# Throttle body for a 125 cc motorcycle

**Who needs it, and why**
- A motorcycle maker is moving its air-cooled 125 cc single to fuel injection.
- The unit meters the engine's air from the twist grip and tells the engine controller what it does. The injector sits elsewhere.

**Business**
- 200,000 a year
- Factory cost: 22 euros or less, sensors included

**Must fit**
- Inlet: air hose of 34 mm bore, with a 9 mm band
- Outlet: intake boot of 34 mm bore; 65 mm over both ends
- Opening and closing cables: 1.5 mm, 6 mm barrel nipples, M6 adjusters; the grip gives up to 24 mm of stroke
- Harness: a five-way plug (040 blades, 3 mm pitch, 5 V) and a two-way plug (1.5 mm blades, 12 V system). The harness is also tied to the unit, with 10 N at each tie.
- Room: 110 x 110 mm across the bore, 90 mm along it

**Must do**
- Feed the engine at 9,000 rev/min
- Warm idle: about 0.65 g/s of air, adjustable by a mechanic
- Cold engine: at least 0.25 g/s more on command, from 9 to 16 V at every service temperature; none if power fails
- Report throttle angle, inlet air temperature and manifold pressure (15 to 115 kPa)
- Close by itself when the grip is released
- Cable pull at the unit: 30 N or less

**Must survive**
- 200 N on a cable from a wrenched grip
- A 2 bar backfire
- Rain and road spray, -30 to 120 °C

**Mass**
- 400 g or less

The designer's answer:

## What the engine and the rider ask

At 9,000 rev/min an intake stroke lasts 1/300 s, so 125 cc flows at 37.5 l/s. I want less than about 100 m/s past the open plate. The rider's worst case is 200 N on a cable with the throttle against its stop; the engine's is 2 bar on a shut plate.

## A 28 mm bore and a shaft that gets out of the way

The shaft is 8 mm thick, but in the bore it is cut down to a 2.5 mm strip with the 1 mm plate on its flat. Open, they block 3.5 x 28 = 98 mm² of 616, and the screws some 35 more. That leaves about 480 mm², or 78 m/s. A 24 mm bore built alike leaves 333 mm² and 113 m/s.

A backfire bends the plate where it leaves the shaft: 164 N mm over a section of 26.8 x 1²/6 gives 37 MPa, which is light for brass.

The plate shuts at 8 degrees and turns 82. It has 0.08 mm of clearance on the diameter. That ring is 3.5 mm² and may itself pass up to 0.6 g/s under idle vacuum, so the clearance must not grow. Uneven screw spacing lets the plate's ground edge go in only one way round.

## Choices that shape the layout

| Question | Chosen | Weighed | Why it loses |
|---|---|---|---|
| Shaft in the bore | flat strip | slotted round shaft | blocks 8 x 28 = 224 mm² |
| Cold-engine air | on-off solenoid and fixed jet | stepper valve | needs more than two wires, and costs more |
| Throttle angle | magnet and Hall chip | wiper on a track | wears, and needs an opening into the electronics |
| Sensors | one module on the shaft's end | three separate units | three cases and seals to pay for, and wiring to join at one plug |
| Housing | aluminium | zinc | the barrel alone gains about 80 g, which takes the unit past 400 g |
| Shaft's end float | spring | shims selected by measuring | a measurement on each of 200,000 units |

Cable bracket, bore and sensors take 99.5 mm along the shaft. The valve, 41 mm tall with its socket, would break the 110 mm limit there, so it sits on the barrel's side.

## From cable to plate

The cable lies in a groove of about 15.2 mm radius. Over 82 degrees it moves 15.2 x 1.43 = 22 mm; an 18 mm groove would need 26 mm. The drum sits 2.5 mm off the shaft's centre, so the cable's lever grows from about 13.7 to 16.9 mm as the plate opens.

The return spring has nine coils of 1.5 mm wire on 18.4 mm. Its rate is 190,000 x 1.5⁴ / (64 x 18.4 x 9) = 91 N mm per radian. Wound up by 150 degrees it gives 0.24 N m shut, and 0.37 N m open. At the cable that is 17 to 22 N. Open, its coils shrink to about 16.4 mm inside and still clear the 16 mm guide.

The stop lever is welded to the drum. A wrenched grip therefore passes its torque to the cast stop, while the shaft takes the side load. The 3 mm bracket carries the cable's reaction: through its two holes, 200 x 15.8 / (16 x 3²/6) = 132 MPa. DC01 may yield from 140 MPa, and the pull's sideways offset adds to the 132. Unless a full sum clears it, the bracket needs stronger steel or a thicker sheet.

The plate has only 0.04 mm of room on each side, so the shaft must not float endways. A coil spring inside the guide, squeezed 6 mm to about 10 N, holds the circlip against its shim. The plate is centred in that state.

## Air for idling, warm and cold

A needle screw in a side passage sets the warm idle. Its spring keeps it from turning and its O-ring seals it.

For a cold engine, a 1.5 mm jet passes about 1.77 mm² x 0.236 g/s per mm² x 0.75 = 0.31 g/s at full vacuum. The valve ahead of it opens 1 mm over a 2.5 mm hole. That is 7.9 mm² of opening, so the jet does the metering.

A 0.9 N spring shuts the valve, and 0.7 bar on the 3 mm seat adds 0.5 N. The solenoid must beat 1.4 N. Its poles are 60 degree cones, so a 1 mm stroke leaves only 0.5 mm between their faces. I estimate more than 5 N at 12 V and 20 °C, and 2.6 N at 9 V and 85 °C.

## Sensors behind a closed floor

The magnet turns under the sealed floor of the case, with the Hall chip above it. A drilling downstream of the plate leads to the pressure cell. Upstream, a bare thermistor bead stands 3.5 mm out of its probe between two guards. The turning plate passes them with a little under 1 mm to spare.

## What each piece is made of

| Pieces | Material | Process, and what it asks |
|---|---|---|
| Housing | aluminium A380 | die cast with slides, then machined: 1.2 degrees of draft outside, 0.5 mm of stock |
| Shaft | 42CrMo4 steel, quenched and tempered | turned, milled, ground, PTFE coated: runs in reamed bores without bushes |
| Butterfly | brass | blanked, edge ground at 8 degrees |
| Drum plate and cheek, bracket, yoke, flux plate, stay | DC01 steel, zinc plated | blanked and pressed: one thickness each, bend radii |
| Stop lever | S355 steel, zinc plated | progressive die; takes the stop's blow |
| Springs | 301 stainless wire | coiled |
| Guide | PA6-GF30 | moulded: even walls |
| Rotor, cases, lid, carrier, bobbin | PBT-GF30 | moulded, most of them over inserts: draft, and places to grip the metal |
| Terminals | tinned brass | stamped |
| Core | C10C steel | cold headed: no undercuts |
| Plunger, air screw | 430 stainless; brass | turned |
| Plunger tip, face gasket | low-temperature FKM | compression moulded |
| Sensor board | FR4 | etched, placed, soldered |

Bought: shaft seals, O-rings, circlip, shims, retaining ring, magnet, pressure cell, thermistor, coil wire, screws, nut, washers and metal sleeves.

## Building it up

1. Screw the bracket to the housing.
2. Put seal, shim, guide and thrust spring on the shaft, rivet on the welded drum, and add the return spring.
3. Push the spindle in, winding up the spring. Fit the second seal from the other end, then shim and circlip. Neither lip crosses the plate's sharp seat.
4. Lay in the butterfly, let it centre, screw it fast and stake the screws.
5. Set the stop screw and fit the air screw.
6. Fit rotor and magnet, then the sensor module. Teach the angle chip at both stops, and only then seal the lid.
7. Fit the finished valve, with the harness stay under one screw.

## Does it meet the brief?

| Target | Verdict |
|---|---|
| 22 euros | not costed: a priced parts list is needed before release; the on-off valve, single sensor module, pressed drum and bushless shaft serve it |
| Hose, boot, 65 mm, cables, plugs | met: spigots 34.5 and 35 mm, 33 + 32 = 65 mm, 11 mm for the band, nipple holes 6.2 mm, forks 6.5 mm, stroke 22 mm, blades and pitch as asked; the sockets' shrouds have still to be checked against the maker's plugs |
| Harness ties, 10 N | to be tested; a tug along the stay's neck gives 92 MPa there, a slanting one more, to be worked out against DC01's 140 MPa |
| 110 x 110 x 90 mm | met: about 100 x 105 x 81 mm |
| 9,000 rev/min | met by the 78 m/s estimate; flow to be tested |
| Warm idle 0.65 g/s | to be tested; the plate's own leak may leave the screw little to add, and its clearance must then shrink |
| Cold air 0.25 g/s | not shown: 0.31 g/s at 20 °C, but 0.31 x √(293/393) = 0.27 g/s at 120 °C, with an assumed coefficient and steady vacuum; to be measured at idle, and the jet widened if it falls short; shut without current |
| 9 to 16 V at every temperature | pull not shown: an estimated 8.3 V at 120 °C leaves under a tenth, which the coil's own heat can use up; how hot it gets has to be worked out; opening again when hot, and heat at 16 V, to be tested |
| Three signals, 15 to 115 kPa | pressure and air temperature met by the chosen cell and thermistor; the angle chip is still to be chosen and isn't in the model yet |
| Closes by itself | to be tested: 0.24 N m shut, against seal, shaft and cable friction |
| Pull 30 N | 17 to 22 N before friction; to be tested |
| 200 N wrench | not shown: the shaft is estimated to hold, the bracket is too near its yield; to be tested once that is mended |
| 2 bar backfire | to be tested; the plate itself sees only 37 MPa |
| -30 to 120 °C, spray | to be tested; see below |
| 400 g | met: 345 g |

The trade-offs:
- **Hot valve:** with 1100 turns of 0.2 mm wire it would need an estimated 9.5 V at 120 °C, or 10.4 V at the longest stroke. At that stroke 9 V would be enough only up to about 70 °C. A hot engine does not call for this air, but the brief does. So the coil has 1380 turns of 0.224 mm wire, which at the same 25 ohm need 10.4 x 1100/1380 = 8.3 V. The 0.7 V to spare must cover the longer iron and the wire's tolerance. The coil's own heat can use it up too: at 150 °C the copper has 1.51/1.39 times its resistance at 120 °C, and the valve needs 9.0 V. Whether a valve that was switched off hot opens again at 9 V has to be tested; if its coil passes 150 °C, it needs more copper. Thicker wire in the 15.8 mm that the 1100 turns fill would give at least (10.4/9)² = 1.34 times the heat at 16 V; the coil is therefore 24.8 mm long, and gives up to 16²/25 = 10.2 W. Whether it and its casing stand that at 120 °C has to be tested.
- **Shaft:** in C45 I would expect it to yield at its first screw hole from about 265 N, only 1.3 times the load. A thicker strip would block more air. Since a bent shaft could jam the plate open, it is made of quenched and tempered 42CrMo4, which yields at 1.5 times the stress of C45 or more: 1.5 x 265 = 398 N, twice the load. Whether its harder end can still be riveted has to be tried.
- **Seals:** ordinary FKM may leak a little below about -20 °C until the engine warms it. All the rubber is therefore a low-temperature FKM, which costs more and has still to be tested at -30 °C.
- **Plunger:** it slides directly in the plastic bobbin, so wear needs a test.
- **Repair:** the magnet covers the rotor's screw, so a worn spindle means a new unit.

design.py (build123d, millimetres) builds the pieces and their assembly, and ends with product, the parts list, where each made piece names the folder of its shop programs. Its other words: bodies: what moves as one, the first standing still; joins: how the copies of a body hold; joints: a tree, each at 0 in the pose drawn; holds_by: the pair that keeps a setting, or hand, or load; stops: copies that meet at the end of a range; springs: their two ends; order: each copy with the way it comes from, and how far; show: about six seconds of the product at work; stands: false if it is held, hung or bolted down; mounted: what a wall, door or bench holds; comes_out: pulls right out; part_of: the larger machine; in_place: wound, tied or threaded where it sits; yearly: how many are made in a year; spec: the ratings, loads, sizes and flows of such a product; turn: leaves its place by turning. Part 1 of 2:

FILE: design.py
"""Cable throttle body for a 125 cc motorcycle. The bore stands along z with its inlet up; the shaft lies along x."""
from functools import cache
from math import cos, radians, sin, tan

from build123d import *


DIE_DRAFT, CORE_DRAFT, DRAFT = 1.2, 2.5, 0.6  # outside and inside of the casting; plastics
STOCK, BLEND = 0.5, 0.8  # on cast faces that are machined; at the roots of bosses
CORD, GLAND = 1.5, 1.2  # O-rings, and the depth that squeezes them by a fifth
M3, M4, M5 = (3, 2.5, 7, 9), (4, 3.3, 9.5, 11.5), (5, 4.2, 11, 13.5)  # threads: major, core, depth of the thread and of its hole

# Bore. Sizes of the housing count from where the shaft crosses it.
BORE, MOUTH, LAND = 28, 31, 7
INLET, SPIGOT, BEAD = 33, 34.5, 36  # for an air hose of 34 bore, with a DIN 3017 band of 9 behind the bead
OUTLET, OUTLET_MOUTH, OUTLET_SPIGOT = 32, 29.5, 35  # for an intake boot of 34 bore
BOOT_GROOVE, BOOT_GROOVE_W, BOOT_GROOVE_D = -27.5, 3, 33.4
BARREL, SHOULDER, PARTING = 39, 19, -1.5
RIB_X, RIB_W, RIB_FRONT, RIB_REAR = 2, 4.4, 30.5, 33  # the two boots are keyed on these ribs

# Throttle
SHUT, TRAVEL = 8, 82
SHAFT, SHAFT_PLAY, TANG, TANG_FLAT, SHAFT_END = 8, 0.07, 7, 2.5, 30.5  # the shaft's coat takes 0.03 of the play
PLATE_T, PLATE_PLAY, PLATE_HOLE, SHAFT_FLAT, STAKE, STAKE_H = 1, 0.08, 3.4, 3, 3.6, 1.1
PLATE_SCREWS = (-7.5, 8.5)  # uneven, so that the plate's bevel cannot go on reversed
PLATE_SEAT, TIP_FLAT = BORE / 2 + 0.1, 11.8  # half lengths of the flats under the plate and at the screws' tips
SEAL, SEAL_W, SEAL_SEAT, SEAL_LEAD = 12, 3, 3.2, 0.25  # SEAL_LEAD: chamfers that start a seal on the shaft and in its seat
BOSS, BOSS_END, SPRING_FACE = 15, -28, -17.5
POCKET, POCKET_FLOOR, SHIM, SHIM_T = 15.6, 24, 14, 0.5
CLIP_GROOVE, CLIP_SLOT, CLIP_T, TANG_X = 7.6, 0.9, 0.8, 26.5  # DIN 471
CLIP_X = POCKET_FLOOR + SHIM_T
GROOVE_X = CLIP_X + CLIP_T - CLIP_SLOT
LEVER_X, LEVER_T, DRUM_T, CHEEK_T = -36.5, 2, 2.5, 1
DRUM_X = LEVER_X - LEVER_T
CHEEK_X = DRUM_X - DRUM_T
RIVET_X, RIVET, RIVET_H = CHEEK_X - CHEEK_T, 8.5, 0.8
DRUM, DRUM_OFFSET, DISH, DISH_DEPTH, DISH_SLOPE, DISH_R = 36, 2.5, 25, 3.2, 60, 2
NIPPLE, NIPPLE_R, NIPPLE_ANGLE, CABLE_SLOT = 6.2, 13.5, 30, 2.6  # for 6 mm barrel nipples on 1.5 mm cable
WIRE, COIL_R, COILS, COIL_PITCH, SPRING_X, PRELOAD = 1.5, 9.2, 9, 1.8, -18.3, 150
FIXED_LEG, MOVING_LEG, HOOK_R, HOOK_ANGLE, HOOK_END = 8.5, 17, 3, 120, 1.5
LEG_SEAT = -COIL_R - WIRE / 2
STOP_X, STOP_Z, STOP_Y, LUG_Y = -23.5, -14.5, 2.5, 9
STOP_TAB, STOP_ROOT, SPRING_TAB, SPRING_TAB_H, LIP, TAB_R = 7, 11, 5, 4.7, 2, 1.6  # the lever's tabs
OPEN_STOP = (STOP_TAB - STOP_Y) * sin(radians(TRAVEL)) + (STOP_Z + LEVER_T / 2) * cos(radians(TRAVEL))
GUIDE, GUIDE_FLANGE, GUIDE_WALL, GUIDE_T, GUIDE_X = 16, 22, 1.3, 0.8, LEVER_X + 0.35
GUIDE_L = BOSS_END - SHIM_T - GUIDE_X
THRUST_COIL, THRUST_L = (0.8, 10.2), GUIDE_X + GUIDE_L - GUIDE_WALL - LEVER_X  # its 10 N hold the circlip on its shim and the butterfly off the bore

# Cable bracket: u runs from the shaft along the cables, v across them
BRACKET_X, BRACKET_T, BRACKET_R, CABLE_ANGLE, REACH = -25.5, 3, 2.5, 43, 51
BRACKET_SCREW, BRACKET_BOSS, PEG, PEG_D = (-16.5, 9), 10.2, (-26.5, 1.5), 4.8
SEAT_MID, SEAT_SPAN, SEAT_W, NECK, FINGER, FINGER_OUT, FINGER_TIP = 5, 27, 6.5, 24, 4.5, 21, 4.6  # forks for M6 cable adjusters
SEAT_OUT = BRACKET_X - CHEEK_X + 1.8

# Air screw
AIR_X, AIR_Z, AIR_BOSS, AIR_TOP, AIR_FLOOR = 4.5, -5, 12.5, 29, 14.8
AIR_THREAD, AIR_PITCH, AIR_CORE, AIR_BORE, AIR_SEAT, AIR_SLOT, AIR_TURN = 6, 0.5, 5.5, 4.8, 2, 1.5, 540  # the O-ring passes under the thread's crests
AIR_SPRING, AIR_GROOVE, AIR_LEAD, AIR_STEP, AIR_TAP, AIR_LAND, AIR_HEAD = 3.6, 4, 6.1, 6.6, 7.4, 9.5, AIR_TOP - AIR_FLOOR  # heights over its floor; seated, its thread is clear of the tap's lead
AIR_CORD, AIR_GLAND, AIR_GROOVE_W, AIR_FEED, AIR_FEED_AT, AIR_FEED_ANGLE = 1, 0.8, 1.3, 2, (17, -3.5), 33  # the feed's slant lets a drill chuck through the inlet

# Sensor module: x and y of its pieces are the housing's y and z, z rises from the pad
PAD_X, PAD_Y, PAD_Z, PAD_R = 33, 17, 18, 5.5
PAD_SCREWS = [(11.5, 13), (-11.5, -13)]
PORT, PROBE, PROBE_L, PROBE_BORE, PORT_D = 12.5, 5, 18.5, 3, 2  # probe upstream, pressure port downstream
GUARD_L, NTC, NTC_OUT, NTC_PITCH, NTC_REACH, NTC_WINDOW = 5, 2.2, 3.5, 1.6, 3.2, 3.2  # the thermistor's bead stands bare in the air between two guards
FLANGE_T, SLEEVE, WASHER_T = 5, 6, 0.9  # the screws' heads are ISO 7045
CASE_H, CASE_WALL, CASE_FLOOR, LID_T, REBATE = 15.5, 1.8, 2.5, 1.5, 0.7
CASE = [(-18, 18.2, 6.5), (5.5, 18.2, 2.5), (5.5, 6, 2), (9.2, 2.5, 2.5), (9.2, -21.3, 3), (-7, -21.3, 3), (-7, -8, 4), (-18, -8, 3)]
BOARD_Z, BOARD_T, CELL, CELL_H, CELL_PORT, CELL_TIP, CELL_SEAT = 9, 1.6, 8.5, 4.8, 3.3, 9.65, 5.8
GASKET_W, GASKET_GROOVE, GASKET_RINGS = 1.2, 2.2, [(0, 8.9), (PORT, 3.25), (-PORT, 3.25)]  # y and radius: round the rotor's pocket and both ports
POSTS = [(-11.3, -1), (-11.3, 11)]
ROTOR, ROTOR_END, ROTOR_WEB, ROTOR_ROOM, BUSH = 12, 38.3, 2.5, 13, 5
MAGNET_L, MAGNET_W, MAGNET_T, MAGNET_PLAY, LUG_W, LUG_L, LUG_T = 8, 5, 2, 0.15, 3, 0.8, 0.5  # its poles are at its ends
SOCKET_X, SOCKET_Z, SOCKET_W, SOCKET_L, SOCKET_DEPTH, SOCKET_WALL = 26.3, -2, 10.5, 22, 13, 1.2  # sealed five-way socket, 3 mm pitch
PIN, PIN_T, PIN_X, PIN_PITCH, PIN_TIP = 1, 0.64, 27.5, 3, 8.5  # blades of the 040 series
PIN_R, LEAD_Z, LEAD_X, LEAD_PITCH, TAIL, TAIL_HOLE, CARRIER_T = 0.7, 7.1, 5.7, 2, 0.8, 1.2, 2.3
PINS = [(SOCKET_Z + PIN_PITCH * k, -6.5 + LEAD_PITCH * k) for k in range(-2, 3)]  # z in the socket, y on the board
ARM_Y, ARM_TOP, WEB, SOCKET_FLOOR = -13.2, SOCKET_Z + SOCKET_L / 2 + 0.2, 4.6, 1
DOME = ROTOR_END - PAD_X + 0.5

# Idle valve, powered only while the engine is cold: x and y of its pieces are the housing's x and z, z rises from its face
VALVE_X, VALVE_Y = 10.5, -31
VALVE_FLANGE = [(-16.5, 18.5, 4.8), (-10, -12.5, 6), (16.5, -18.5, 4.8), (10, 12.5, 6)]
VALVE_SCREWS = [(-10.5, 12), (10.5, -12)]
FLANGE_BACK, VALVE_BOSS = -27.3, 20
CHAMBER, CHAMBER_FLOOR, SEAT_H, SEAT_POST, SEAT_LAND, BYPASS, BYPASS_L, FEED_OFFSET = 15, -18.5, 5, 5.5, 3, 2.5, 24.5, 5.3
JET, JET_AT = 1.5, 17  # meters half as much air again as the warm idle takes
CASING, CASING_H, STRAP_W, STRAP_R = 21.2, 36, 10.4, 12.4
PLUG_Z, PLUG_END, PLUG_W, PLUG_H, PLUG_DEPTH = 32.7, 31, 16, 12.6, 14.5  # sealed two-way socket for 1.5 mm blades
STROKE, PLUNGER, GUIDE_BORE, TIP_T, CORE_Z, SPRING_ROOM = 1, 7.4, 7.6, 1.5, 15, 10
POLE_TIP, POLE_DEPTH, POLE_EDGE = 3.8, 2.5, 0.15  # the core's 60 degree cone enters the plunger and stops it
PLUNGER_L, SPRING_BORE, TIP_STEM, VENT, CROSS_VENT, VENT_Z = CORE_Z + POLE_DEPTH - STROKE + SEAT_H - TIP_T, 3.5, 3, 1.5, 2, 3.2
NOSE, NOSE_L, RETAINER, RETAINER_HOLE, RETAINER_T = 5.4, 4.5, 12, 6, 0.25  # the plunger's shoulder keeps it in a valve that is taken off
BOBBIN, BOBBIN_TUBE, COIL_FROM, COIL_TO, COIL_LEAN, BOBBIN_FLAT = 17, 9.6, 5.7, 30.5, 0.15, 7.5  # long enough for wire that still opens the valve at 9 V when hot
IRON_T, YOKE_W, YOKE_IN, YOKE_R, FLUX_Z, YOKE_Z, CORE_PIN = 1.5, 7.5, 9.5, 1, 3, 33.3, 4
BLADE_W, BLADE_T, BLADE_Y, BLADE_Z, BLADE_FROM, BLADE_TO = 1.5, 0.6, 2.5, 31.7, 4.8, 25
PLUNGER_COIL, AIR_COIL = (0.3, 3.2), (0.45, 4.4)  # wire and outside of the two small springs
STAY_T, STAY_R = 1, 1
LEAD_IN = tan(radians(30))  # slope of the cones at the valve's seat and poles, the seals and the pressure cell's seat

BELOW, ABOVE = (Align.CENTER, Align.CENTER, Align.MAX), (Align.CENTER, Align.CENTER, Align.MIN)
CUT = Mode.SUBTRACT


def outline(corners):
    """A face through corners (x, y) or (x, y, radius)."""
    with BuildSketch(mode=Mode.PRIVATE) as face:
        Polygon(*[c[:2] for c in corners], align=None)
        for x, y, *r in corners:
            if any(r):
                fillet(face.vertices().sort_by_distance((x, y, 0))[0], *r)
    return face.face()


def oblong(x0, x1, y0, y1, r=0):
    return outline([(x0, y0, r), (x1, y0, r), (x1, y1, r), (x0, y1, r)])


def disc(d, x=0, y=0):
    return Face(Wire.make_circle(d / 2, Plane((x, y, 0))))


def inset(face, by):
    return Face(face.outer_wire().offset_2d(-by, kind=Kind.INTERSECTION)) if by else face


def boss(face, root, tip, draft=0, plane=Plane.XY, mode=Mode.ADD):
    """Extrudes a face from root to tip along the plane's normal, narrowing by the draft."""
    solid = Solid.extrude(face, (0, 0, abs(tip - root)))
    if draft:
        solid = solid.draft(solid.faces() - solid.faces().filter_by(Plane.XY), Plane.XY, draft)
    add(plane.offset(root) * (solid if tip > root else solid.mirror(Plane.XY)), mode=mode)


def turned(profile, plane=Plane.XY, mode=Mode.ADD):
    """Revolves a profile of (radius, z) about the plane's normal."""
    add(plane * Solid.revolve(Plane.XZ * outline(profile), 360, Axis.Z), mode=mode)


def blend(r=BLEND):
    """Fillets the root of the feature that was added last."""
    fillet(edges(Select.NEW), r)


def drilled(plane, at, d, start, end, point=False):
    """A hole along the plane's normal, with or without the drill's point."""
    tip = end + (0.3 * d if end > start else -0.3 * d) * point
    turned([(0, start), (d / 2, start), (d / 2, end), (0, tip)], plane.shift_origin(plane.from_local_coords(at)), CUT)


def tapped(plane, at, d, core, start, way, depth, hole):
    """A blind thread, drawn at its major diameter, over its tap drill's hole."""
    drilled(plane, at, core, start, start + way * hole, point=True)
    drilled(plane, at, d, start, start + way * depth)


def flange(at, out, up, width, length, t, r, corner=0):
    """A square bend of sheet metal. at: the middle of the edge, on the inner face; it leaves along out and turns to up."""
    plane = Plane(at, x_dir=out, z_dir=up)
    with BuildPart(mode=Mode.PRIVATE) as bend:
        with BuildSketch(Plane.XZ):
            with Locations((0, r)):
                Circle(r + t)
                Circle(r, mode=CUT)
                Rectangle(r + t, r + t, align=(Align.MIN, Align.MAX), mode=Mode.INTERSECT)
        extrude(amount=width / 2, both=True)
        if length > r:
            w = width / 2
            boss(outline([(-w, r), (w, r), (w, length, corner), (-w, length, corner)]), r, r + t, plane=Plane.YZ)
    add(plane * bend.part)


def tang_hole(play=0.1):
    """The hole for the shaft's two flats; riveting swells the tang into it."""
    return (disc(TANG + play) & oblong(-TANG, TANG, -TANG_FLAT - play / 2, TANG_FLAT + play / 2)).faces()[0].rotate(Axis.Z, -SHUT)


ALONG_X, ALONG_Y = Plane.YZ, Plane.ZX  # sketches in (y, z) and (z, x)
ON_VALVE = Plane((VALVE_X, VALVE_Y, PARTING), x_dir=(1, 0, 0), z_dir=(0, -1, 0))
ON_AIR = Plane((AIR_X, AIR_FLOOR, AIR_Z), x_dir=(1, 0, 0), z_dir=(0, 1, 0))
AIR_FEED_PLANE = Plane((AIR_X, *AIR_FEED_AT), x_dir=(1, 0, 0), z_dir=(0, -sin(radians(AIR_FEED_ANGLE)), cos(radians(AIR_FEED_ANGLE))))


def flange_back():
    """All that lies outside the valve flange's back, which is drafted both ways from the parting."""
    lean = 30 * tan(radians(DIE_DRAFT))
    corners = [(FLANGE_BACK - lean, -30), (FLANGE_BACK, 0), (FLANGE_BACK - lean, 30), (-70, 30), (-70, -30)]
    return Solid.extrude(Face(Wire.make_polygon([(-10, y, PARTING + z) for y, z in corners])), (45, 0, 0))


@cache
def housing_casting():
    """The housing as it leaves the die."""
    slope, core = tan(radians(DIE_DRAFT)), tan(radians(1.7))
    top, bottom, face = INLET + STOCK, -OUTLET - STOCK, VALVE_Y - STOCK
    with BuildPart() as valve_flange:
        boss(outline(VALVE_FLANGE), VALVE_Y - FLANGE_BACK, STOCK, DIE_DRAFT, ON_VALVE)
        add(flange_back(), mode=Mode.INTERSECT)
    with BuildPart() as pad_cores:
        pocket = outline([(14.8, -15.6, 3), (14.8, 9.3, 1.2), (9.8, 9.3, 1.2), (9.8, -3.5, 2), (4.8, -9, 2), (4.8, -15.6, 1.5)])
        for turn in (0, 180):
            boss(pocket.rotate(Axis.Z, turn), PAD_X + STOCK, 10, 2, ALONG_X)
            boss(oblong(4.2, 8.2, 8.2, 15.6, 1.6).rotate(Axis.Z, turn), PAD_X + STOCK, 16, 2, ALONG_X)
    with BuildPart() as casting:
        # Barrel, with a flat for the spring
        r = BARREL / 2
        turned([(0, bottom), (r - (PARTING - bottom) * slope, bottom), (r, PARTING), (r - (top - PARTING) * slope, top), (0, top)])
        barrel = casting.part
        boss(disc(26.5), -r - 1, SPRING_FACE, 5, ALONG_X, CUT)
        # Sensor pad, with a step beside the upper screw, cored out down to the barrel
        grow = (PAD_X - 5) * slope
        boss(oblong(-PAD_Y - grow, PAD_Y + grow, -PAD_Z - grow, PAD_Z + grow, PAD_R + grow), 5, PAD_X + STOCK, DIE_DRAFT, ALONG_X)
        blend()
        boss(oblong(PAD_R - PAD_Y, PAD_Y - PAD_R, PAD_Z - 1, PAD_Z + grow + 0.3), 10, PAD_X + STOCK, DIE_DRAFT, ALONG_X)
        add(pad_cores.part - barrel, mode=CUT)
        # The boots' ribs and the air screw's boss
        for z0, z1, height in ((0, 18.5, RIB_FRONT), (-18.5, -10, RIB_REAR)):
            boss(oblong(z0, z1, RIB_X - RIB_W / 2, RIB_X + RIB_W / 2, 1), 17, height, DIE_DRAFT, ALONG_Y)
            blend()
            fillet(casting.faces().sort_by(Axis.Y)[-1].edges(), 0.6)
        turned([(0, 0), (AIR_BOSS / 2 + AIR_HEAD * slope, 0), (AIR_BOSS / 2, AIR_HEAD, BLEND), (0, AIR_HEAD)], ON_AIR)
        # Drum side: shaft boss, stop lug, clamping pad, bracket boss with the full-throttle stop under it
        boss(disc(BOSS + 0.5), SPRING_FACE + 1, BOSS_END - STOCK, DIE_DRAFT, ALONG_X)
        blend(0.5)
        boss(oblong(STOP_Y + 1, LUG_Y + STOCK, STOP_Z - 4, LEG_SEAT + (-10 - SPRING_X) * slope, 1), -10, STOP_X - 4, DIE_DRAFT, ALONG_X)
        boss(oblong(11, 17.7, 0, 5, 0.8), -5, -14, DIE_DRAFT, ALONG_X)
        blend()
        boss(disc(BRACKET_BOSS + 0.6, *BRACKET_SCREW), -1, BRACKET_X, DIE_DRAFT, ALONG_X)
        blend()
        under = OPEN_STOP - (-1 - STOP_X - 2.5) * slope
        boss(outline([(-22.5, -4.5, 1), (-18, -4.5, 1), (-18, under, 1), (-12.8, under, 1), (-12.8, 8, 1), (-22.5, 8, 1)]), -1, BRACKET_X, DIE_DRAFT, ALONG_X)
        boss(disc(PEG_D, *PEG), -23, BRACKET_X - BRACKET_T, DIE_DRAFT, ALONG_X)
        # Gate ledge and its ribs; posts for the valve's screws
        rim = outline([(-23.5, -21), (-23.5, -29.3, 0.5), (-20.7, -29.3, 0.5), (-20.7, -24.4, 1.5), (-2, -24.4), (-2, -21)])
        post = outline([(-4.6, -15), (-4.6, face, 0.8), (6.2, face, 0.8), (6.2, -25.2, 0.8), (3.5, -25.2, 0.8), (3.5, -15)])
        for shape, high, low in ((rim, 5, -3.5), (oblong(-23.2, -13.5, face, -23, 0.8), 1.5, -4.5), (oblong(-15, -2, -30, -23), -0.5, -3), (post, 15.4, -5.5)):
            boss(shape, PARTING, high, DIE_DRAFT)
            boss(shape, PARTING, low, DIE_DRAFT)
        boss(oblong(17.2, 24.8, -29, -23, 1.5), PARTING, -17.3, DIE_DRAFT)
        # Valve boss and flange
        turned([(0, -2), (VALVE_BOSS / 2, -2), (VALVE_BOSS / 2, -9.2, 2), (VALVE_BOSS / 2 - 1.4, -10.2, 1), (VALVE_BOSS / 2 - 1.4, -15.5), (0, -15.5)], ON_VALVE)
        add(valve_flange.part)
        # Cores: the bore; rotor pocket, leads for the drills, valve chamber round its seat
        waist = OUTLET_MOUTH / 2 - STOCK - (PARTING - bottom) * core
        turned([(0, bottom), (OUTLET_MOUTH / 2 - STOCK, bottom), (waist, PARTING), (BORE / 2 - 0.3, LAND), (MOUTH / 2 - STOCK, top), (0, top)], mode=CUT)
        boss(disc(POCKET - 0.6), PAD_X + STOCK, POCKET_FLOOR + STOCK, CORE_DRAFT, ALONG_X, CUT)
        boss(disc(7), POCKET_FLOOR + STOCK, 16, CORE_DRAFT, ALONG_X, CUT)
        boss(disc(7), BOSS_END - STOCK, -16, CORE_DRAFT, ALONG_X, CUT)
        boss(disc(4.6, 0, PORT), PAD_X + STOCK, 18, CORE_DRAFT, ALONG_X, CUT)
        boss(disc(4.2, 0, -PORT), PAD_X + STOCK, 20, CORE_DRAFT, ALONG_X, CUT)
        boss(oblong(-3.2, 0.6, -26, -20.4, 1.5), -5.5, 4.5, CORE_DRAFT, mode=CUT)
        boss(disc(AIR_CORE - 0.6, AIR_Z, AIR_X), AIR_TOP, AIR_FLOOR + 1.5, CORE_DRAFT, ALONG_Y, CUT)
        boss(disc(3.9, *BRACKET_SCREW), BRACKET_X, BRACKET_X + M5[3], CORE_DRAFT, ALONG_X, CUT)
        floor, seat, lean = VALVE_Y - CHAMBER_FLOOR, STOCK - SEAT_H, tan(radians(CORE_DRAFT))
        turned([(0, STOCK), (CHAMBER / 2, STOCK), (CHAMBER / 2 + (floor - STOCK) * lean, floor), (SEAT_POST / 2 + (seat - floor) * lean, floor), (SEAT_POST / 2, seat), (0, seat)], ON_VALVE, CUT)
    return casting.part


# Turned profiles (radius, z) of the two spigots, from the face to the shoulder
INLET_PROFILE = [(BEAD / 2 - 0.8, INLET), (BEAD / 2, INLET - 0.8), (BEAD / 2, INLET - 1.8), (SPIGOT / 2, INLET - 3), (SPIGOT / 2, SHOULDER)]
OUTLET_PROFILE = [(OUTLET_SPIGOT / 2 - 0.8, -OUTLET), (OUTLET_SPIGOT / 2, 0.8 - OUTLET), (OUTLET_SPIGOT / 2, -SHOULDER)]

def make_housing():
    with BuildPart() as housing:
        add(housing_casting())
        # Spigots and bore
        turned([(0, INLET), *INLET_PROFILE, (21, SHOULDER), (21, INLET + 1), (0, INLET + 1)], mode=CUT)
        turned([(0, -OUTLET), *OUTLET_PROFILE, (21, -SHOULDER), (21, -OUTLET - 1), (0, -OUTLET - 1)], mode=CUT)
        turned([(BOOT_GROOVE_D / 2, BOOT_GROOVE), (20, BOOT_GROOVE), (20, BOOT_GROOVE + BOOT_GROOVE_W), (BOOT_GROOVE_D / 2, BOOT_GROOVE + BOOT_GROOVE_W)], mode=CUT)
        turned([(0, INLET), (MOUTH / 2, INLET), (BORE / 2, LAND), (BORE / 2, -LAND), (OUTLET_MOUTH / 2, -OUTLET), (0, -OUTLET)], mode=CUT)
        # Sensor pad; its pocket, ports and threads
        boss(oblong(-20, 20, -20, 20), PAD_X, PAD_X + 1, plane=ALONG_X, mode=CUT)
        drilled(ALONG_X, (0, 0), POCKET, PAD_X, POCKET_FLOOR)
        drilled(ALONG_X, (0, PORT), PROBE + 0.3, PAD_X, 10)
        drilled(ALONG_X, (0, -PORT), PORT_D, PAD_X, 10)
        for at in PAD_SCREWS:
            tapped(ALONG_X, at, *M4[:2], PAD_X, -1, *M4[2:])
        # Shaft bores, seats for the seals, thrust face, bracket screw
        drilled(ALONG_X, (0, 0), SHAFT, PAD_X, BOSS_END)
        for x, way in ((POCKET_FLOOR, -1), (BOSS_END, 1)):
            seat = [(0, 0), (SEAL / 2 + SEAL_LEAD, 0), (SEAL / 2, SEAL_LEAD / LEAD_IN), (SEAL / 2, SEAL_SEAT), (0, SEAL_SEAT)]
            turned([(r, x + way * z) for r, z in seat], ALONG_X, CUT)
        drilled(ALONG_X, (0, 0), BOSS + 1, BOSS_END, BOSS_END - 1)
        tapped(ALONG_X, BRACKET_SCREW, *M5[:2], BRACKET_X, 1, *M5[2:])
        # Valve face; its seat and drillings
        boss(oblong(-36, 18, -20, 20), 0, 1, plane=ON_VALVE, mode=CUT)
        turned([(0, 0), (0, -SEAT_H), (SEAT_LAND / 2, -SEAT_H), (SEAT_LAND / 2 + 2.5 * LEAD_IN, -SEAT_H - 2.5), (4, 0)], ON_VALVE, CUT)
        drilled(ON_VALVE, (0, FEED_OFFSET), BYPASS, 0, -BYPASS_L)
        drilled(ON_VALVE, (0, 0), BYPASS, 0, -JET_AT, point=True)
        drilled(ON_VALVE, (0, 0), JET, 0, -BYPASS_L)
        tapped(ON_VALVE, VALVE_SCREWS[0], *M4[:2], 0, -1, *M4[2:])
        drilled(ON_VALVE, VALVE_SCREWS[1], M4[0], 0, -M4[2])
        # Air screw and its feed, stop screw's thread
        turned([(0, -3), (AIR_SEAT / 2, -3), (AIR_SEAT / 2, 0), (AIR_BORE / 2, 0), (AIR_BORE / 2, AIR_LEAD), (AIR_CORE / 2, AIR_STEP), (AIR_CORE / 2, AIR_TAP),
                (AIR_THREAD / 2, AIR_TAP), (AIR_THREAD / 2, AIR_HEAD), (0, AIR_HEAD)], ON_AIR, CUT)
        drilled(AIR_FEED_PLANE, (0, 0), AIR_FEED, 0, 12)
        drilled(ALONG_Y, (STOP_Z, STOP_X), 12, LUG_Y, LUG_Y + 5)
        drilled(ALONG_Y, (STOP_Z, STOP_X), M4[0], LUG_Y, STOP_Y)
    return housing.part


def shaft_blank(end):
    """The shaft along z, with the drum's tang reaching to end."""
    r, t = (SHAFT - SHAFT_PLAY) / 2, TANG / 2
    with BuildPart() as shaft:
        turned([(0, end), (t, end), (t, LEVER_X), (r - SEAL_LEAD, LEVER_X), (r, LEVER_X + SEAL_LEAD / LEAD_IN), (r, GROOVE_X), (CLIP_GROOVE / 2, GROOVE_X),
                (CLIP_GROOVE / 2, GROOVE_X + CLIP_SLOT), (r, GROOVE_X + CLIP_SLOT), (r, TANG_X - 0.4), (t, TANG_X + 0.6), (t, SHAFT_END - 0.3), (t - 0.3, SHAFT_END), (0, SHAFT_END)])
        # Flats: butterfly's seat, drum, rotor; with ramps, at the screws' tips
        for y0, y1, z0, z1 in ((-5, PLATE_T / 2, -PLATE_SEAT, PLATE_SEAT), (TANG_FLAT, 5, end, LEVER_X), (-5, -TANG_FLAT, end, LEVER_X), (-5, -TANG_FLAT, TANG_X, SHAFT_END)):
            boss(oblong(-5, 5, y0, y1), z0, z1, mode=CUT)
        boss(outline([(SHAFT_FLAT, -TIP_FLAT), (SHAFT_FLAT + 2, -TIP_FLAT - 2), (SHAFT_FLAT + 2, TIP_FLAT + 2), (SHAFT_FLAT, TIP_FLAT)]), -5, 5, plane=ALONG_X, mode=CUT)
        for z in PLATE_SCREWS:
            drilled(ALONG_Y, (z, 0), M3[0], -5, 5)
        tapped(Plane.XY, (0, 0), *M3[:2], SHAFT_END, -1, *M3[2:])
    return shaft.part


def make_shaft():
    with BuildPart() as shaft:
        add(shaft_blank(RIVET_X))
        boss(disc(RIVET), RIVET_X, RIVET_X - RIVET_H, 35)  # riveted over the drum
    return shaft.part


def make_butterfly():
    with BuildPart() as plate:
        Box(32, 32, PLATE_T)
        Cylinder((BORE - PLATE_PLAY) / 2, 20, rotation=(SHUT, 0, 0), mode=Mode.INTERSECT)  # the edge fits the bore when shut
        with Locations(*[(x, 0) for x in PLATE_SCREWS]):
            Hole(PLATE_HOLE / 2)
    return plate.part


def nipple_places():
    return [Pos(DRUM_OFFSET, 0) * Rot(Z=a) * Pos(NIPPLE_R, 0) for a in (NIPPLE_ANGLE, -NIPPLE_ANGLE)]


def make_drum_plate():
    with BuildPart() as plate:
        with BuildSketch() as flat:
            with Locations((DRUM_OFFSET, 0)):
                Circle(DRUM / 2)
            with Locations(*nipple_places()):
                Circle(NIPPLE / 2, mode=CUT)
                Rectangle(DRUM / 2, CABLE_SLOT, align=(Align.MIN, Align.CENTER), mode=CUT)
            fillet(flat.vertices().filter_by(lambda v: abs(v.Y) > 1 and min((Vector(v) - p.position).length for p in nipple_places()) > NIPPLE / 2 + 1), 0.8)
            add(tang_hole(), mode=CUT)
        extrude(amount=DRUM_T)
    return plate.part


def dish(rim):
    """The cheek's sheet, out to the radius rim."""
    foot, run = DISH / 2 + DISH_R * tan(radians(DISH_SLOPE / 2)), DISH_DEPTH / tan(radians(DISH_SLOPE))
    low, high = -CHEEK_T / 2, -CHEEK_T / 2 - DISH_DEPTH
    with BuildPart() as sheet:
        with BuildSketch(Plane.XZ):
            with BuildLine():
                FilletPolyline((0, low), (foot, low), (foot + run, high), (rim, high), radius=DISH_R)
            trace(line_width=CHEEK_T)
        revolve(axis=Axis.Z)
    return Pos(DRUM_OFFSET, 0) * sheet.part


def make_drum_cheek():
    with BuildPart() as cheek:
        add(dish(DRUM / 2))
        with BuildSketch():
            add(tang_hole())
            with Locations(*nipple_places()):
                Circle(NIPPLE / 2)
        extrude(amount=-2 * DISH_DEPTH, mode=CUT)
    return cheek.part


def make_stop_lever():
    stop_bend, back, tip = STOP_Z + LEVER_T / 2 + TAB_R, STOP_Y - STOP_TAB, STOP_X + 2.5 - LEVER_X
    hook_bend, low, notch = LEVER_T + TAB_R - MOVING_LEG, LEG_SEAT - SPRING_TAB, SPRING_X - COILS * COIL_PITCH + WIRE / 2 + 0.1 - LEVER_X
    with BuildPart() as lever:
        boss(outline([(STOP_ROOT, stop_bend), (STOP_ROOT, -9, 3), (8, -4, 4), (8, 8, 7), (-8, 8, 7), (-8, -4, 4), (-12, LEG_SEAT, 1), (hook_bend, LEG_SEAT), (hook_bend, low),
                      (back - 3, low, 1.5), (back - 3, -10, 1.4), (back, -10, 1.4), (back, stop_bend)]), -LEVER_T, 0)
        boss(tang_hole(0.3), -LEVER_T, 0, mode=CUT)  # the drum that it is welded to fits the shaft
        # Stop tab, wide at its root to bear the cable's full pull
        flange(((STOP_ROOT + back) / 2, stop_bend, 0), (0, -1, 0), (0, 0, 1), STOP_ROOT - back, TAB_R, LEVER_T, TAB_R)
        boss(outline([(TAB_R, back), (tip, back, 0.5), (tip, STOP_Y, 0.5), (8, STOP_Y, 2), (TAB_R + 1.5, STOP_ROOT, 1.5), (TAB_R, STOP_ROOT)]),
             STOP_Z - LEVER_T / 2, STOP_Z + LEVER_T / 2, plane=ALONG_Y)
        # Spring tab, with a lip that keeps the hook from sliding off
        flange((hook_bend, LEG_SEAT - SPRING_TAB / 2, 0), (-1, 0, 0), (0, 0, 1), SPRING_TAB, TAB_R, LEVER_T, TAB_R)
        boss(outline([(low, TAB_R), (LEG_SEAT, TAB_R), (LEG_SEAT, notch, 0.5), (LEG_SEAT + LIP, notch, 0.5), (LEG_SEAT + LIP, SPRING_TAB_H, 0.5), (low, SPRING_TAB_H, 0.5)]),
             -MOVING_LEG, LEVER_T - MOVING_LEG, plane=Plane.YZ)
    return lever.part


def make_spring_guide():
    """A cup round the thrust spring, which presses its floor on the shim over the seal."""
    r, rim, bore = GUIDE / 2, GUIDE_FLANGE / 2, SHAFT / 2 + 0.15
    lean, floor = GUIDE_L * tan(radians(DRAFT)), GUIDE_L - GUIDE_WALL
    with BuildPart() as guide:
        turned([(rim - GUIDE_WALL, 0), (rim, 0), (rim, 0.2 - LEVER_T), (rim - GUIDE_WALL, 0.2 - LEVER_T)])
        boss(oblong(-12, 12, -12, -2), 0, -LEVER_T, mode=CUT)  # the skirt is open for the lever's arms
        turned([(r - GUIDE_WALL, 0), (rim, 0), (rim, GUIDE_T), (r, GUIDE_T), (r - lean, GUIDE_L, 0.8), (bore, GUIDE_L), (bore, floor), (r - GUIDE_WALL - lean, floor, 0.5)])
    return guide.part


def spring_path():
    """From the leg on the housing to the hook on the lever; z = 0 is the first coil."""
    coils = Edge.make_helix(COIL_PITCH, COILS * COIL_PITCH, COIL_R, normal=(0, 0, -1))
    coils = coils.rotate(Axis.Z, Vector((coils @ 0).X, (coils @ 0).Y).get_signed_angle(Vector(0, -1), Vector(0, 0, 1)))
    with BuildLine(mode=Mode.PRIVATE) as path:
        Line(coils @ 0 + Vector(FIXED_LEG, 0), coils @ 0)
        add(coils)
        leg = Line(coils @ 1, coils @ 1 - Vector(MOVING_LEG, 0))
        hook = Edge.make_circle(HOOK_R, Plane(leg @ 1 - Vector(0, HOOK_R, 0), x_dir=(0, 1, 0), z_dir=Vector(0, 1, 0).cross(leg % 1)), 0, HOOK_ANGLE)
        add(hook)
        Line(hook @ 1, hook @ 1 + (hook % 1) * HOOK_END)
    return path.wire()


def make_return_spring():
    path = spring_path()
    with BuildPart() as spring:
        with BuildSketch(Plane(path @ 0, z_dir=path % 0)):
            Circle(WIRE / 2)
        sweep(path=path)
    return spring.part


def on_bracket(y, z):
    """A place on the housing as the bracket's (u, v)."""
    return tuple(Vector(y, z).rotate(Axis.Z, CABLE_ANGLE - 180))[:2]


def make_cable_bracket():
    t, r, bend = BRACKET_T, BRACKET_R, REACH - BRACKET_R
    inner, outer = (SEAT_SPAN - SEAT_W) / 2 - FINGER, (SEAT_SPAN + SEAT_W) / 2 + FINGER
    root, tip = SEAT_W / 2 - SEAT_OUT, -FINGER_OUT
    foot = [(*on_bracket(y, z), k) for y, z, k in ((-31, -4.5, 5), (-19, -4.5, 3), (-17.5, 3.2, 1.5), (-10.7, 3.2, 5), (-10.7, 13, 5))]
    fork = [(NECK / 2, -t - r, 0), (NECK / 2, -9.5, 3), (outer, -10.5, 4), (outer, tip, 0), (outer - FINGER, tip, 0), (outer - FINGER, root, 3.2),
            (inner + FINGER, root, 3.2), (inner + FINGER, tip, 0), (inner, tip, 0), (inner, root, 4)]
    with BuildPart() as bracket:
        boss(outline([(bend, SEAT_MID - NECK / 2), (bend, SEAT_MID + NECK / 2), (bend - 5, SEAT_MID + NECK / 2, 10), *foot, (bend - 18, SEAT_MID - NECK / 2, 15)]), -t, 0)
        drilled(Plane.XY, on_bracket(*BRACKET_SCREW), 5.4, 0, -t)
        drilled(Plane.XY, on_bracket(*PEG), PEG_D + 0.2, 0, -t)
        flange((bend, SEAT_MID, -t), (1, 0, 0), (0, 0, -1), NECK, r, t, r)
        boss(Pos(SEAT_MID, 0) * outline(fork + [(-v, z, k) for v, z, k in reversed(fork)]), REACH, REACH + t, plane=Plane.YZ)
        for v in (outer - FINGER / 2, inner + FINGER / 2):
            for side in (1, -1):
                flange((REACH, SEAT_MID + side * v, tip), (0, 0, -1), (-1, 0, 0), FINGER, FINGER_TIP, t, 1.5, 0.8)
    return bracket.part


AIR_PROFILE = [(0.4, -1), (1.5, 2.2), (1.5, AIR_SPRING), (AIR_BORE / 2 - 0.1, AIR_SPRING), (AIR_BORE / 2 - 0.1, AIR_LAND - 0.3), (AIR_THREAD / 2, AIR_LAND + 0.4)]


def make_air_screw():
    r, root = AIR_THREAD / 2, AIR_BORE / 2 - AIR_GLAND
    with BuildPart() as screw:
        turned([(0, -1), *AIR_PROFILE, (r, AIR_HEAD - 0.4), (r - 0.4, AIR_HEAD), (0, AIR_HEAD)])
        turned([(root, AIR_GROOVE), (r, AIR_GROOVE), (r, AIR_GROOVE + AIR_GROOVE_W), (root, AIR_GROOVE + AIR_GROOVE_W)], mode=CUT)
        boss(oblong(-5, 5, -0.5, 0.5), AIR_HEAD, AIR_HEAD - AIR_SLOT, mode=CUT)
    return screw.part


def rotor_moulding(staked=False):
    """The rotor with the room of its bush still filled; z = 0 bears on the shaft's end."""
    skirt, top = TANG_X + 1 - SHAFT_END, ROTOR_END - SHAFT_END
    x, y = (MAGNET_L + MAGNET_PLAY) / 2, (MAGNET_W + MAGNET_PLAY) / 2
    lug, foot = (x - LUG_L, top - LUG_T) if staked else (x, top)
    with BuildPart() as rotor:
        boss(disc(ROTOR), top, skirt, DRAFT)
        boss((disc(TANG + 0.1) & oblong(-5, 5, -TANG_FLAT - 0.05, 5)).faces()[0], skirt, 0, mode=CUT)
        boss(oblong(-x, x, -y, y), top, top - LUG_T - MAGNET_T, mode=CUT)  # keys the magnet's poles to the shaft's flat
        boss(disc(6.1), top, ROTOR_WEB, DRAFT, mode=CUT)
        drilled(Plane.XY, (0, 0), BUSH - 0.7, 0, ROTOR_WEB)
        for turn in (0, 180):  # lugs, hot-staked over the magnet's ends
            boss(oblong(lug, lug + LUG_L, -LUG_W / 2, LUG_W / 2).rotate(Axis.Z, turn), foot, foot + LUG_T)
    return rotor.part


def make_rotor(staked=True):
    with BuildPart() as rotor:
        add(rotor_moulding(staked))
        add(make_bush(), mode=CUT)
    return rotor.part


def case_room(z):
    """The inside of the sensor case's walls at height z."""
    return inset(outline(CASE), CASE_WALL - (z - FLANGE_T) * tan(radians(DRAFT)))


def gasket_outline(width):
    """Three rings that run into each other."""
    with BuildSketch(mode=Mode.PRIVATE) as rings:
        for y, r in GASKET_RINGS:
            add(disc(2 * r + width, 0, y) - disc(2 * r - width, 0, y))
        fillet(rings.vertices().filter_by(lambda v: 1 < abs(v.X) and 1 < abs(v.Y) < PORT - 1), 0.6)
    return rings.face()


def make_face_gasket():
    with BuildPart() as gasket:
        boss(gasket_outline(GASKET_W), -CORD / 2, CORD / 2)
        fillet(gasket.edges().filter_by(Plane.XY), 0.4)
        for side in (-1, 1):  # pips grip the groove while the case goes on
            boss(disc(GASKET_GROOVE + 0.2, side * GASKET_RINGS[0][1], 0), -0.3, 0.3)
    return gasket.part


ON_SOCKET = Plane((SOCKET_X, 0, SOCKET_Z), x_dir=(0, 0, 1), z_dir=(0, 1, 0))  # sketches in (z, x)


@cache
def make_sensor_terminal(k):
    """One lead of the frame: a pointed blade in the socket, two bends, and a pointed tail in the board."""
    (z, y), w, t = PINS[k], PIN / 2, PIN_T / 2
    near, far, low, high, end = LEAD_X + t + PIN_R, PIN_X - t - PIN_R, LEAD_Z - t - PIN_R, LEAD_Z + t + PIN_R, BOARD_Z + BOARD_T + 1.4
    blade = [(y - w, low), (y - w, z - w, 0.8), (PIN_TIP - 1, z - w), (PIN_TIP, z - 0.2), (PIN_TIP, z + 0.2), (PIN_TIP - 1, z + w), (y + w, z + w, 0.3), (y + w, low)]
    tail = [(w, high), (w, BOARD_Z - 0.5), (TAIL / 2, BOARD_Z - 0.2), (TAIL / 2, end - 0.8), (0.15, end)]
    with BuildPart() as terminal:
        boss(oblong(near, far, y - w, y + w), LEAD_Z - t, LEAD_Z + t)
        flange((far, y, LEAD_Z - t), (1, 0, 0), (0, 0, -1), PIN, PIN_R, PIN_T, PIN_R)
        boss(outline(blade), PIN_X - t, PIN_X + t, plane=Plane.YZ)
        flange((near, y, LEAD_Z + t), (-1, 0, 0), (0, 0, 1), PIN, PIN_R, PIN_T, PIN_R)
        boss(Pos(y, 0) * outline(tail + [(-v, h) for v, h in reversed(tail)]), LEAD_X - t, LEAD_X + t, plane=Plane.YZ)
    return terminal.part


def lead_frame():
    return [make_sensor_terminal(k) for k in range(len(PINS))]


def carrier_moulding():
    """The first shot, which makes one stiff insert of the five leads; their room is still filled."""
    (bottom, first), (_, last), h = PINS[0], PINS[-1], CARRIER_T / 2
    with BuildPart() as carrier:
        boss(oblong(8.2, PIN_X + h + 0.1, first - 1.5, last + 1.5), LEAD_Z - h, LEAD_Z + h)
        boss(oblong(PIN_X - h - 0.1, PIN_X + h + 0.1, first - 1.5, last + 1.5), LEAD_Z - h, bottom - 1.5, DRAFT)
        # Windows, in which the mould grips the leads; pips, by which the case's mould grips the carrier
        for x in (11.5, 19.5):
            boss(oblong(x, x + 3, first, last, 0.5), LEAD_Z - h, LEAD_Z + h, mode=CUT)
        for window in (oblong(first, PINS[3][1], 2, 5, 0.5), oblong(first, PINS[2][1], bottom, -3.5, 0.5)):
            boss(window, PIN_X - PIN_T / 2, PIN_X + 2 * h, plane=Plane.YZ, mode=CUT)
        for x in (18, 24):
            boss(disc(1.4, x, PINS[2][1]), FLANGE_T - 0.1, ARM_TOP + 0.1)
    return carrier.part


@cache
def make_terminal_carrier():
    with BuildPart() as carrier:
        add(carrier_moulding())
        add(lead_frame(), mode=CUT)
    return carrier.part

@cache
def case_moulding():
    """The sensor case with the room of its inserts still filled."""
    shroud, edge = oblong(-SOCKET_L / 2, SOCKET_L / 2, -SOCKET_W / 2, SOCKET_W / 2, 3.6), SOCKET_X + SOCKET_W / 2 + 0.2
    mouth, cell = SOCKET_FLOOR + SOCKET_DEPTH, BOARD_Z - CELL_H
    with BuildPart() as floor:
        boss(oblong(17.9, edge, SOCKET_FLOOR - 2.3, SOCKET_FLOOR), FLANGE_T, SOCKET_Z - SOCKET_L / 2 - 0.2, DRAFT)
        ends = floor.edges().group_by(Axis.Z)[0].sort_by(Axis.X)
        fillet([ends[0], ends[-1]], 3.6)
    with BuildPart() as case:
        # Flange, body, and the arm out to the socket
        boss(outline([(-18.2, 18.4, 6.7), (-18.2, -18, 5), (-9, -21.5, 3), (16.5, -21.5, 4), (16.5, 18.4, 5)]), FLANGE_T, 0, DRAFT)
        boss(outline(CASE), FLANGE_T, CASE_H, DRAFT)
        boss(outline([(8, ARM_Y), (PIN_X + WEB / 2 + 0.2, ARM_Y, 1), (edge, -2, 1), (edge, SOCKET_FLOOR), (8, SOCKET_FLOOR)]), FLANGE_T, ARM_TOP, DRAFT)
        boss(oblong(PIN_X - WEB / 2, PIN_X + WEB / 2, ARM_Y, SOCKET_FLOOR - 1.1, 1), FLANGE_T, PINS[0][0] - 2.5, DRAFT)
        add(floor.part)
        # Socket, with two guide ribs and a latch
        boss(shroud, SOCKET_FLOOR - 0.3, mouth, DRAFT, ON_SOCKET)
        for z in (-3.3, 3.3):
            boss(oblong(z - 0.7, z + 0.7, SOCKET_W / 2 - 0.5, SOCKET_W / 2 + 1.5), SOCKET_FLOOR - 0.3, mouth - 1, DRAFT, ON_SOCKET)
        boss(outline([(edge - 0.6, 4.5), (edge + 0.7, 4.5), (edge + 0.7, 5.5), (edge - 0.6, 9)]), SOCKET_Z - 1, SOCKET_Z + 1)
        boss(inset(shroud, SOCKET_WALL), mouth, SOCKET_FLOOR, DRAFT, ON_SOCKET, CUT)
        for z, _ in PINS:
            boss(Pos(z - SOCKET_Z, PIN_X - SOCKET_X) * oblong(-1.2, 1.2, -1.2, 1.2), SOCKET_FLOOR, SOCKET_FLOOR + 1.2, 1, ON_SOCKET)
        # Inside: rebate for the lid, dome over the rotor, ledge and posts for the board, seat of the pressure cell
        boss(case_room(CASE_H), CASE_H, CASE_FLOOR, DRAFT, mode=CUT)
        boss(inset(case_room(CASE_H), -REBATE), CASE_H, CASE_H - LID_T - 0.1, mode=CUT)
        boss(disc(ROTOR_ROOM + 2.6), CASE_FLOOR, DOME + 1.1, DRAFT)
        boss(oblong(4.6, 8, ARM_Y, SOCKET_FLOOR), CASE_FLOOR, BOARD_Z, DRAFT)
        boss(disc(8, 0, -PORT), CASE_FLOOR, cell - 0.3, DRAFT)
        turned([(0, cell - 2.1), (CELL_SEAT / 2, cell - 2.1), (CELL_SEAT / 2, cell - 0.8), (CELL_SEAT / 2 + 0.8 * LEAD_IN, cell), (0, cell)], Plane((0, -PORT, 0)), CUT)
        for at in POSTS:
            boss(disc(4.8, *at), CASE_FLOOR, BOARD_Z, DRAFT)
            drilled(Plane.XY, at, 1.9, BOARD_Z, BOARD_Z - 5.8)
        # Underside: the gasket's groove, collar, probe with its guards and a funnel, coring
        boss(gasket_outline(GASKET_GROOVE), 0, GLAND, mode=CUT)
        boss(disc(POCKET - 0.15), GLAND, -2.5)
        boss(disc(ROTOR_ROOM + 0.15), -2.5, DOME, DRAFT, mode=CUT)
        boss(disc(PROBE, 0, PORT), GLAND, -PROBE_L - GUARD_L, DRAFT)
        for x, y0, y1 in ((NTC / 2 + 0.3, -PROBE, PROBE), (PROBE, 1.1, PROBE), (PROBE, -PROBE, -1.1)):
            boss(oblong(-x, x, PORT + y0, PORT + y1), -PROBE_L - GUARD_L, -PROBE_L, DRAFT, mode=CUT)
        boss(disc(PROBE_BORE, 0, PORT), CASE_FLOOR, -PROBE_L, DRAFT, mode=CUT)
        turned([(0, CASE_FLOOR), (PROBE_BORE / 2 + 0.7, CASE_FLOOR), (0, CASE_FLOOR - 3)], Plane((0, PORT, 0)), CUT)
        drilled(Plane.XY, (0, -PORT), PROBE, 0, GLAND)
        drilled(Plane.XY, (0, -PORT), CELL_PORT + 0.4, 0, cell)
        boss(oblong(10.9, 14.6, -19, 7.5, 1.5), 0, FLANGE_T - 2, 2, mode=CUT)
        for at in PAD_SCREWS:
            drilled(Plane.XY, at, SLEEVE - 0.7, 0, FLANGE_T)
    return case.part


def case_inserts():
    return [make_terminal_carrier(), *lead_frame(), *[Pos(*at) * make_sleeve() for at in PAD_SCREWS]]


def make_sensor_case():
    with BuildPart() as case:
        add(case_moulding())
        add(case_inserts(), mode=CUT)
    return case.part


def make_sensor_lid():
    with BuildPart() as lid:
        boss(inset(case_room(CASE_H), 0.2 - REBATE), 0, LID_T)
    return lid.part


def board_outline():
    """Its parts face the case's floor, so the board's x is the case's -x."""
    return inset(case_room(BOARD_Z), 0.25).mirror(Plane.YZ)


LEAD_HOLES = [(-LEAD_X, y) for _, y in PINS]
POST_HOLES = [(-x, y) for x, y in POSTS]
NTC_HOLES = [(NTC_REACH, PORT + side * NTC_PITCH / 2) for side in (1, -1)]


def make_sensor_board():
    with BuildPart() as board:
        boss(board_outline(), 0, BOARD_T)
        for holes, d in ((POST_HOLES, 2.4), (LEAD_HOLES, TAIL_HOLE), (NTC_HOLES, 0.6), ([(0, PORT)], NTC_WINDOW)):
            with Locations(*holes):
                Hole(d / 2)
    return board.part


def bobbin_moulding():
    """The bobbin with the room of its terminals still filled."""
    r, tube = BOBBIN / 2, BOBBIN_TUBE / 2
    with BuildPart() as bobbin:
        turned([(GUIDE_BORE / 2, 0), (tube, 0), (tube, FLUX_Z + IRON_T), (r, FLUX_Z + IRON_T), (r, COIL_FROM - COIL_LEAN), (tube, COIL_FROM), (tube, COIL_TO), (r, COIL_TO + COIL_LEAN),
                (r, YOKE_Z), (GUIDE_BORE / 2, YOKE_Z)])
        boss(oblong(BOBBIN_FLAT, r + 1, -r, r), COIL_TO, YOKE_Z, mode=CUT)
    return bobbin.part


def make_bobbin():
    with BuildPart() as bobbin:
        add(bobbin_moulding())
        add(blades(), mode=CUT)
    return bobbin.part


def make_coil():
    r, tube = BOBBIN / 2, BOBBIN_TUBE / 2
    with BuildPart() as coil:
        turned([(tube, COIL_FROM), (r, COIL_FROM - COIL_LEAN), (r, COIL_TO + COIL_LEAN), (tube, COIL_TO)])
        for y in (-BLADE_Y, BLADE_Y):  # the wire's two ends, wrapped round the terminals
            boss(oblong(BOBBIN_FLAT, BOBBIN_FLAT + 0.4, y - 0.2, y + 0.2), COIL_TO, BLADE_Z)
            boss(oblong(BOBBIN_FLAT, BOBBIN_FLAT + 1.2, y - BLADE_W / 2 - 0.2, y + BLADE_W / 2 + 0.2), BLADE_Z - 0.2, BLADE_Z + BLADE_T + 0.2)
            boss(oblong(0, BOBBIN, y - BLADE_W / 2, y + BLADE_W / 2), BLADE_Z, BLADE_Z + BLADE_T, mode=CUT)
    return coil.part


def make_yoke():
    """z = 0 bears on the bobbin."""
    with BuildPart() as yoke:
        boss(oblong(-YOKE_W / 2, YOKE_W / 2, YOKE_R - YOKE_IN, YOKE_IN - YOKE_R), 0, IRON_T)
        for side in (1, -1):
            flange((0, side * (YOKE_IN - YOKE_R), 0), (0, side, 0), (0, 0, -1), YOKE_W, YOKE_Z - FLUX_Z, IRON_T, YOKE_R)
        drilled(Plane.XY, (0, 0), CORE_PIN, 0, IRON_T)
    return yoke.part


def make_flux_plate():
    with BuildPart() as plate:
        with BuildSketch():
            Circle(BOBBIN / 2)
            Rectangle(YOKE_W, 2 * YOKE_IN)
            Circle(BOBBIN_TUBE / 2 + 0.1, mode=CUT)
        extrude(amount=IRON_T)
    return plate.part


CORE_L = YOKE_Z - CORE_Z
CORE_PROFILE = [(0, 0), (POLE_TIP / 2, 0), (PLUNGER / 2, (PLUNGER - POLE_TIP) / 2 / LEAD_IN), (PLUNGER / 2, CORE_L)]
POLE_MOUTH = POLE_TIP / 2 + POLE_DEPTH * LEAD_IN


def make_core():
    with BuildPart() as core:
        turned([*CORE_PROFILE, (0, CORE_L)])
        boss(disc(CORE_PIN), CORE_L, CORE_L + IRON_T)
        boss(disc(CORE_PIN + 0.8), CORE_L + IRON_T, CORE_L + IRON_T + 0.3)  # riveted over the yoke
    return core.part


def make_plunger():
    r = PLUNGER / 2
    with BuildPart() as plunger:
        turned([(0, 0), (NOSE / 2, 0), (NOSE / 2, NOSE_L), (r, NOSE_L), (r, PLUNGER_L - POLE_EDGE), (r - POLE_EDGE, PLUNGER_L), (0, PLUNGER_L)])
        drilled(Plane.XY, (0, 0), SPRING_BORE, PLUNGER_L, PLUNGER_L - POLE_DEPTH - SPRING_ROOM)
        turned([(0, PLUNGER_L), (POLE_MOUTH, PLUNGER_L), (0, PLUNGER_L - POLE_MOUTH / LEAD_IN)], mode=CUT)
        drilled(Plane.XY, (0, 0), TIP_STEM, 0, TIP_T)
        drilled(Plane.XY, (0, 0), VENT, PLUNGER_L, VENT_Z, point=True)  # vents the room behind it
        drilled(ALONG_X, (0, VENT_Z), CROSS_VENT, -r, r)
    return plunger.part


def make_plunger_tip():
    with BuildPart() as tip:
        boss(disc(NOSE - 0.4), 0, -TIP_T)
        boss(disc(TIP_STEM), 0, TIP_T)
    return tip.part


def make_valve_terminal():
    w, length = BLADE_W / 2, BLADE_TO - BLADE_FROM
    with BuildPart() as blade:
        boss(outline([(0, -w), (length, -w, 0.5), (length, w, 0.5), (0, w)]), 0, BLADE_T)
        boss(oblong(0, 1.2, -w - 0.4, w + 0.4, 0.3), 0, BLADE_T)  # anchors it in the bobbin
    return blade.part


def blades():
    return [Pos(BLADE_FROM, y, BLADE_Z) * make_valve_terminal() for y in (-BLADE_Y, BLADE_Y)]


@cache
def casing_inserts():
    return [make_bobbin(), make_coil(), Pos(Z=YOKE_Z) * make_yoke(), Pos(Z=FLUX_Z) * make_flux_plate(), Pos(Z=CORE_Z) * make_core(),
            *blades(), *[Pos(*at) * make_sleeve() for at in VALVE_SCREWS]]
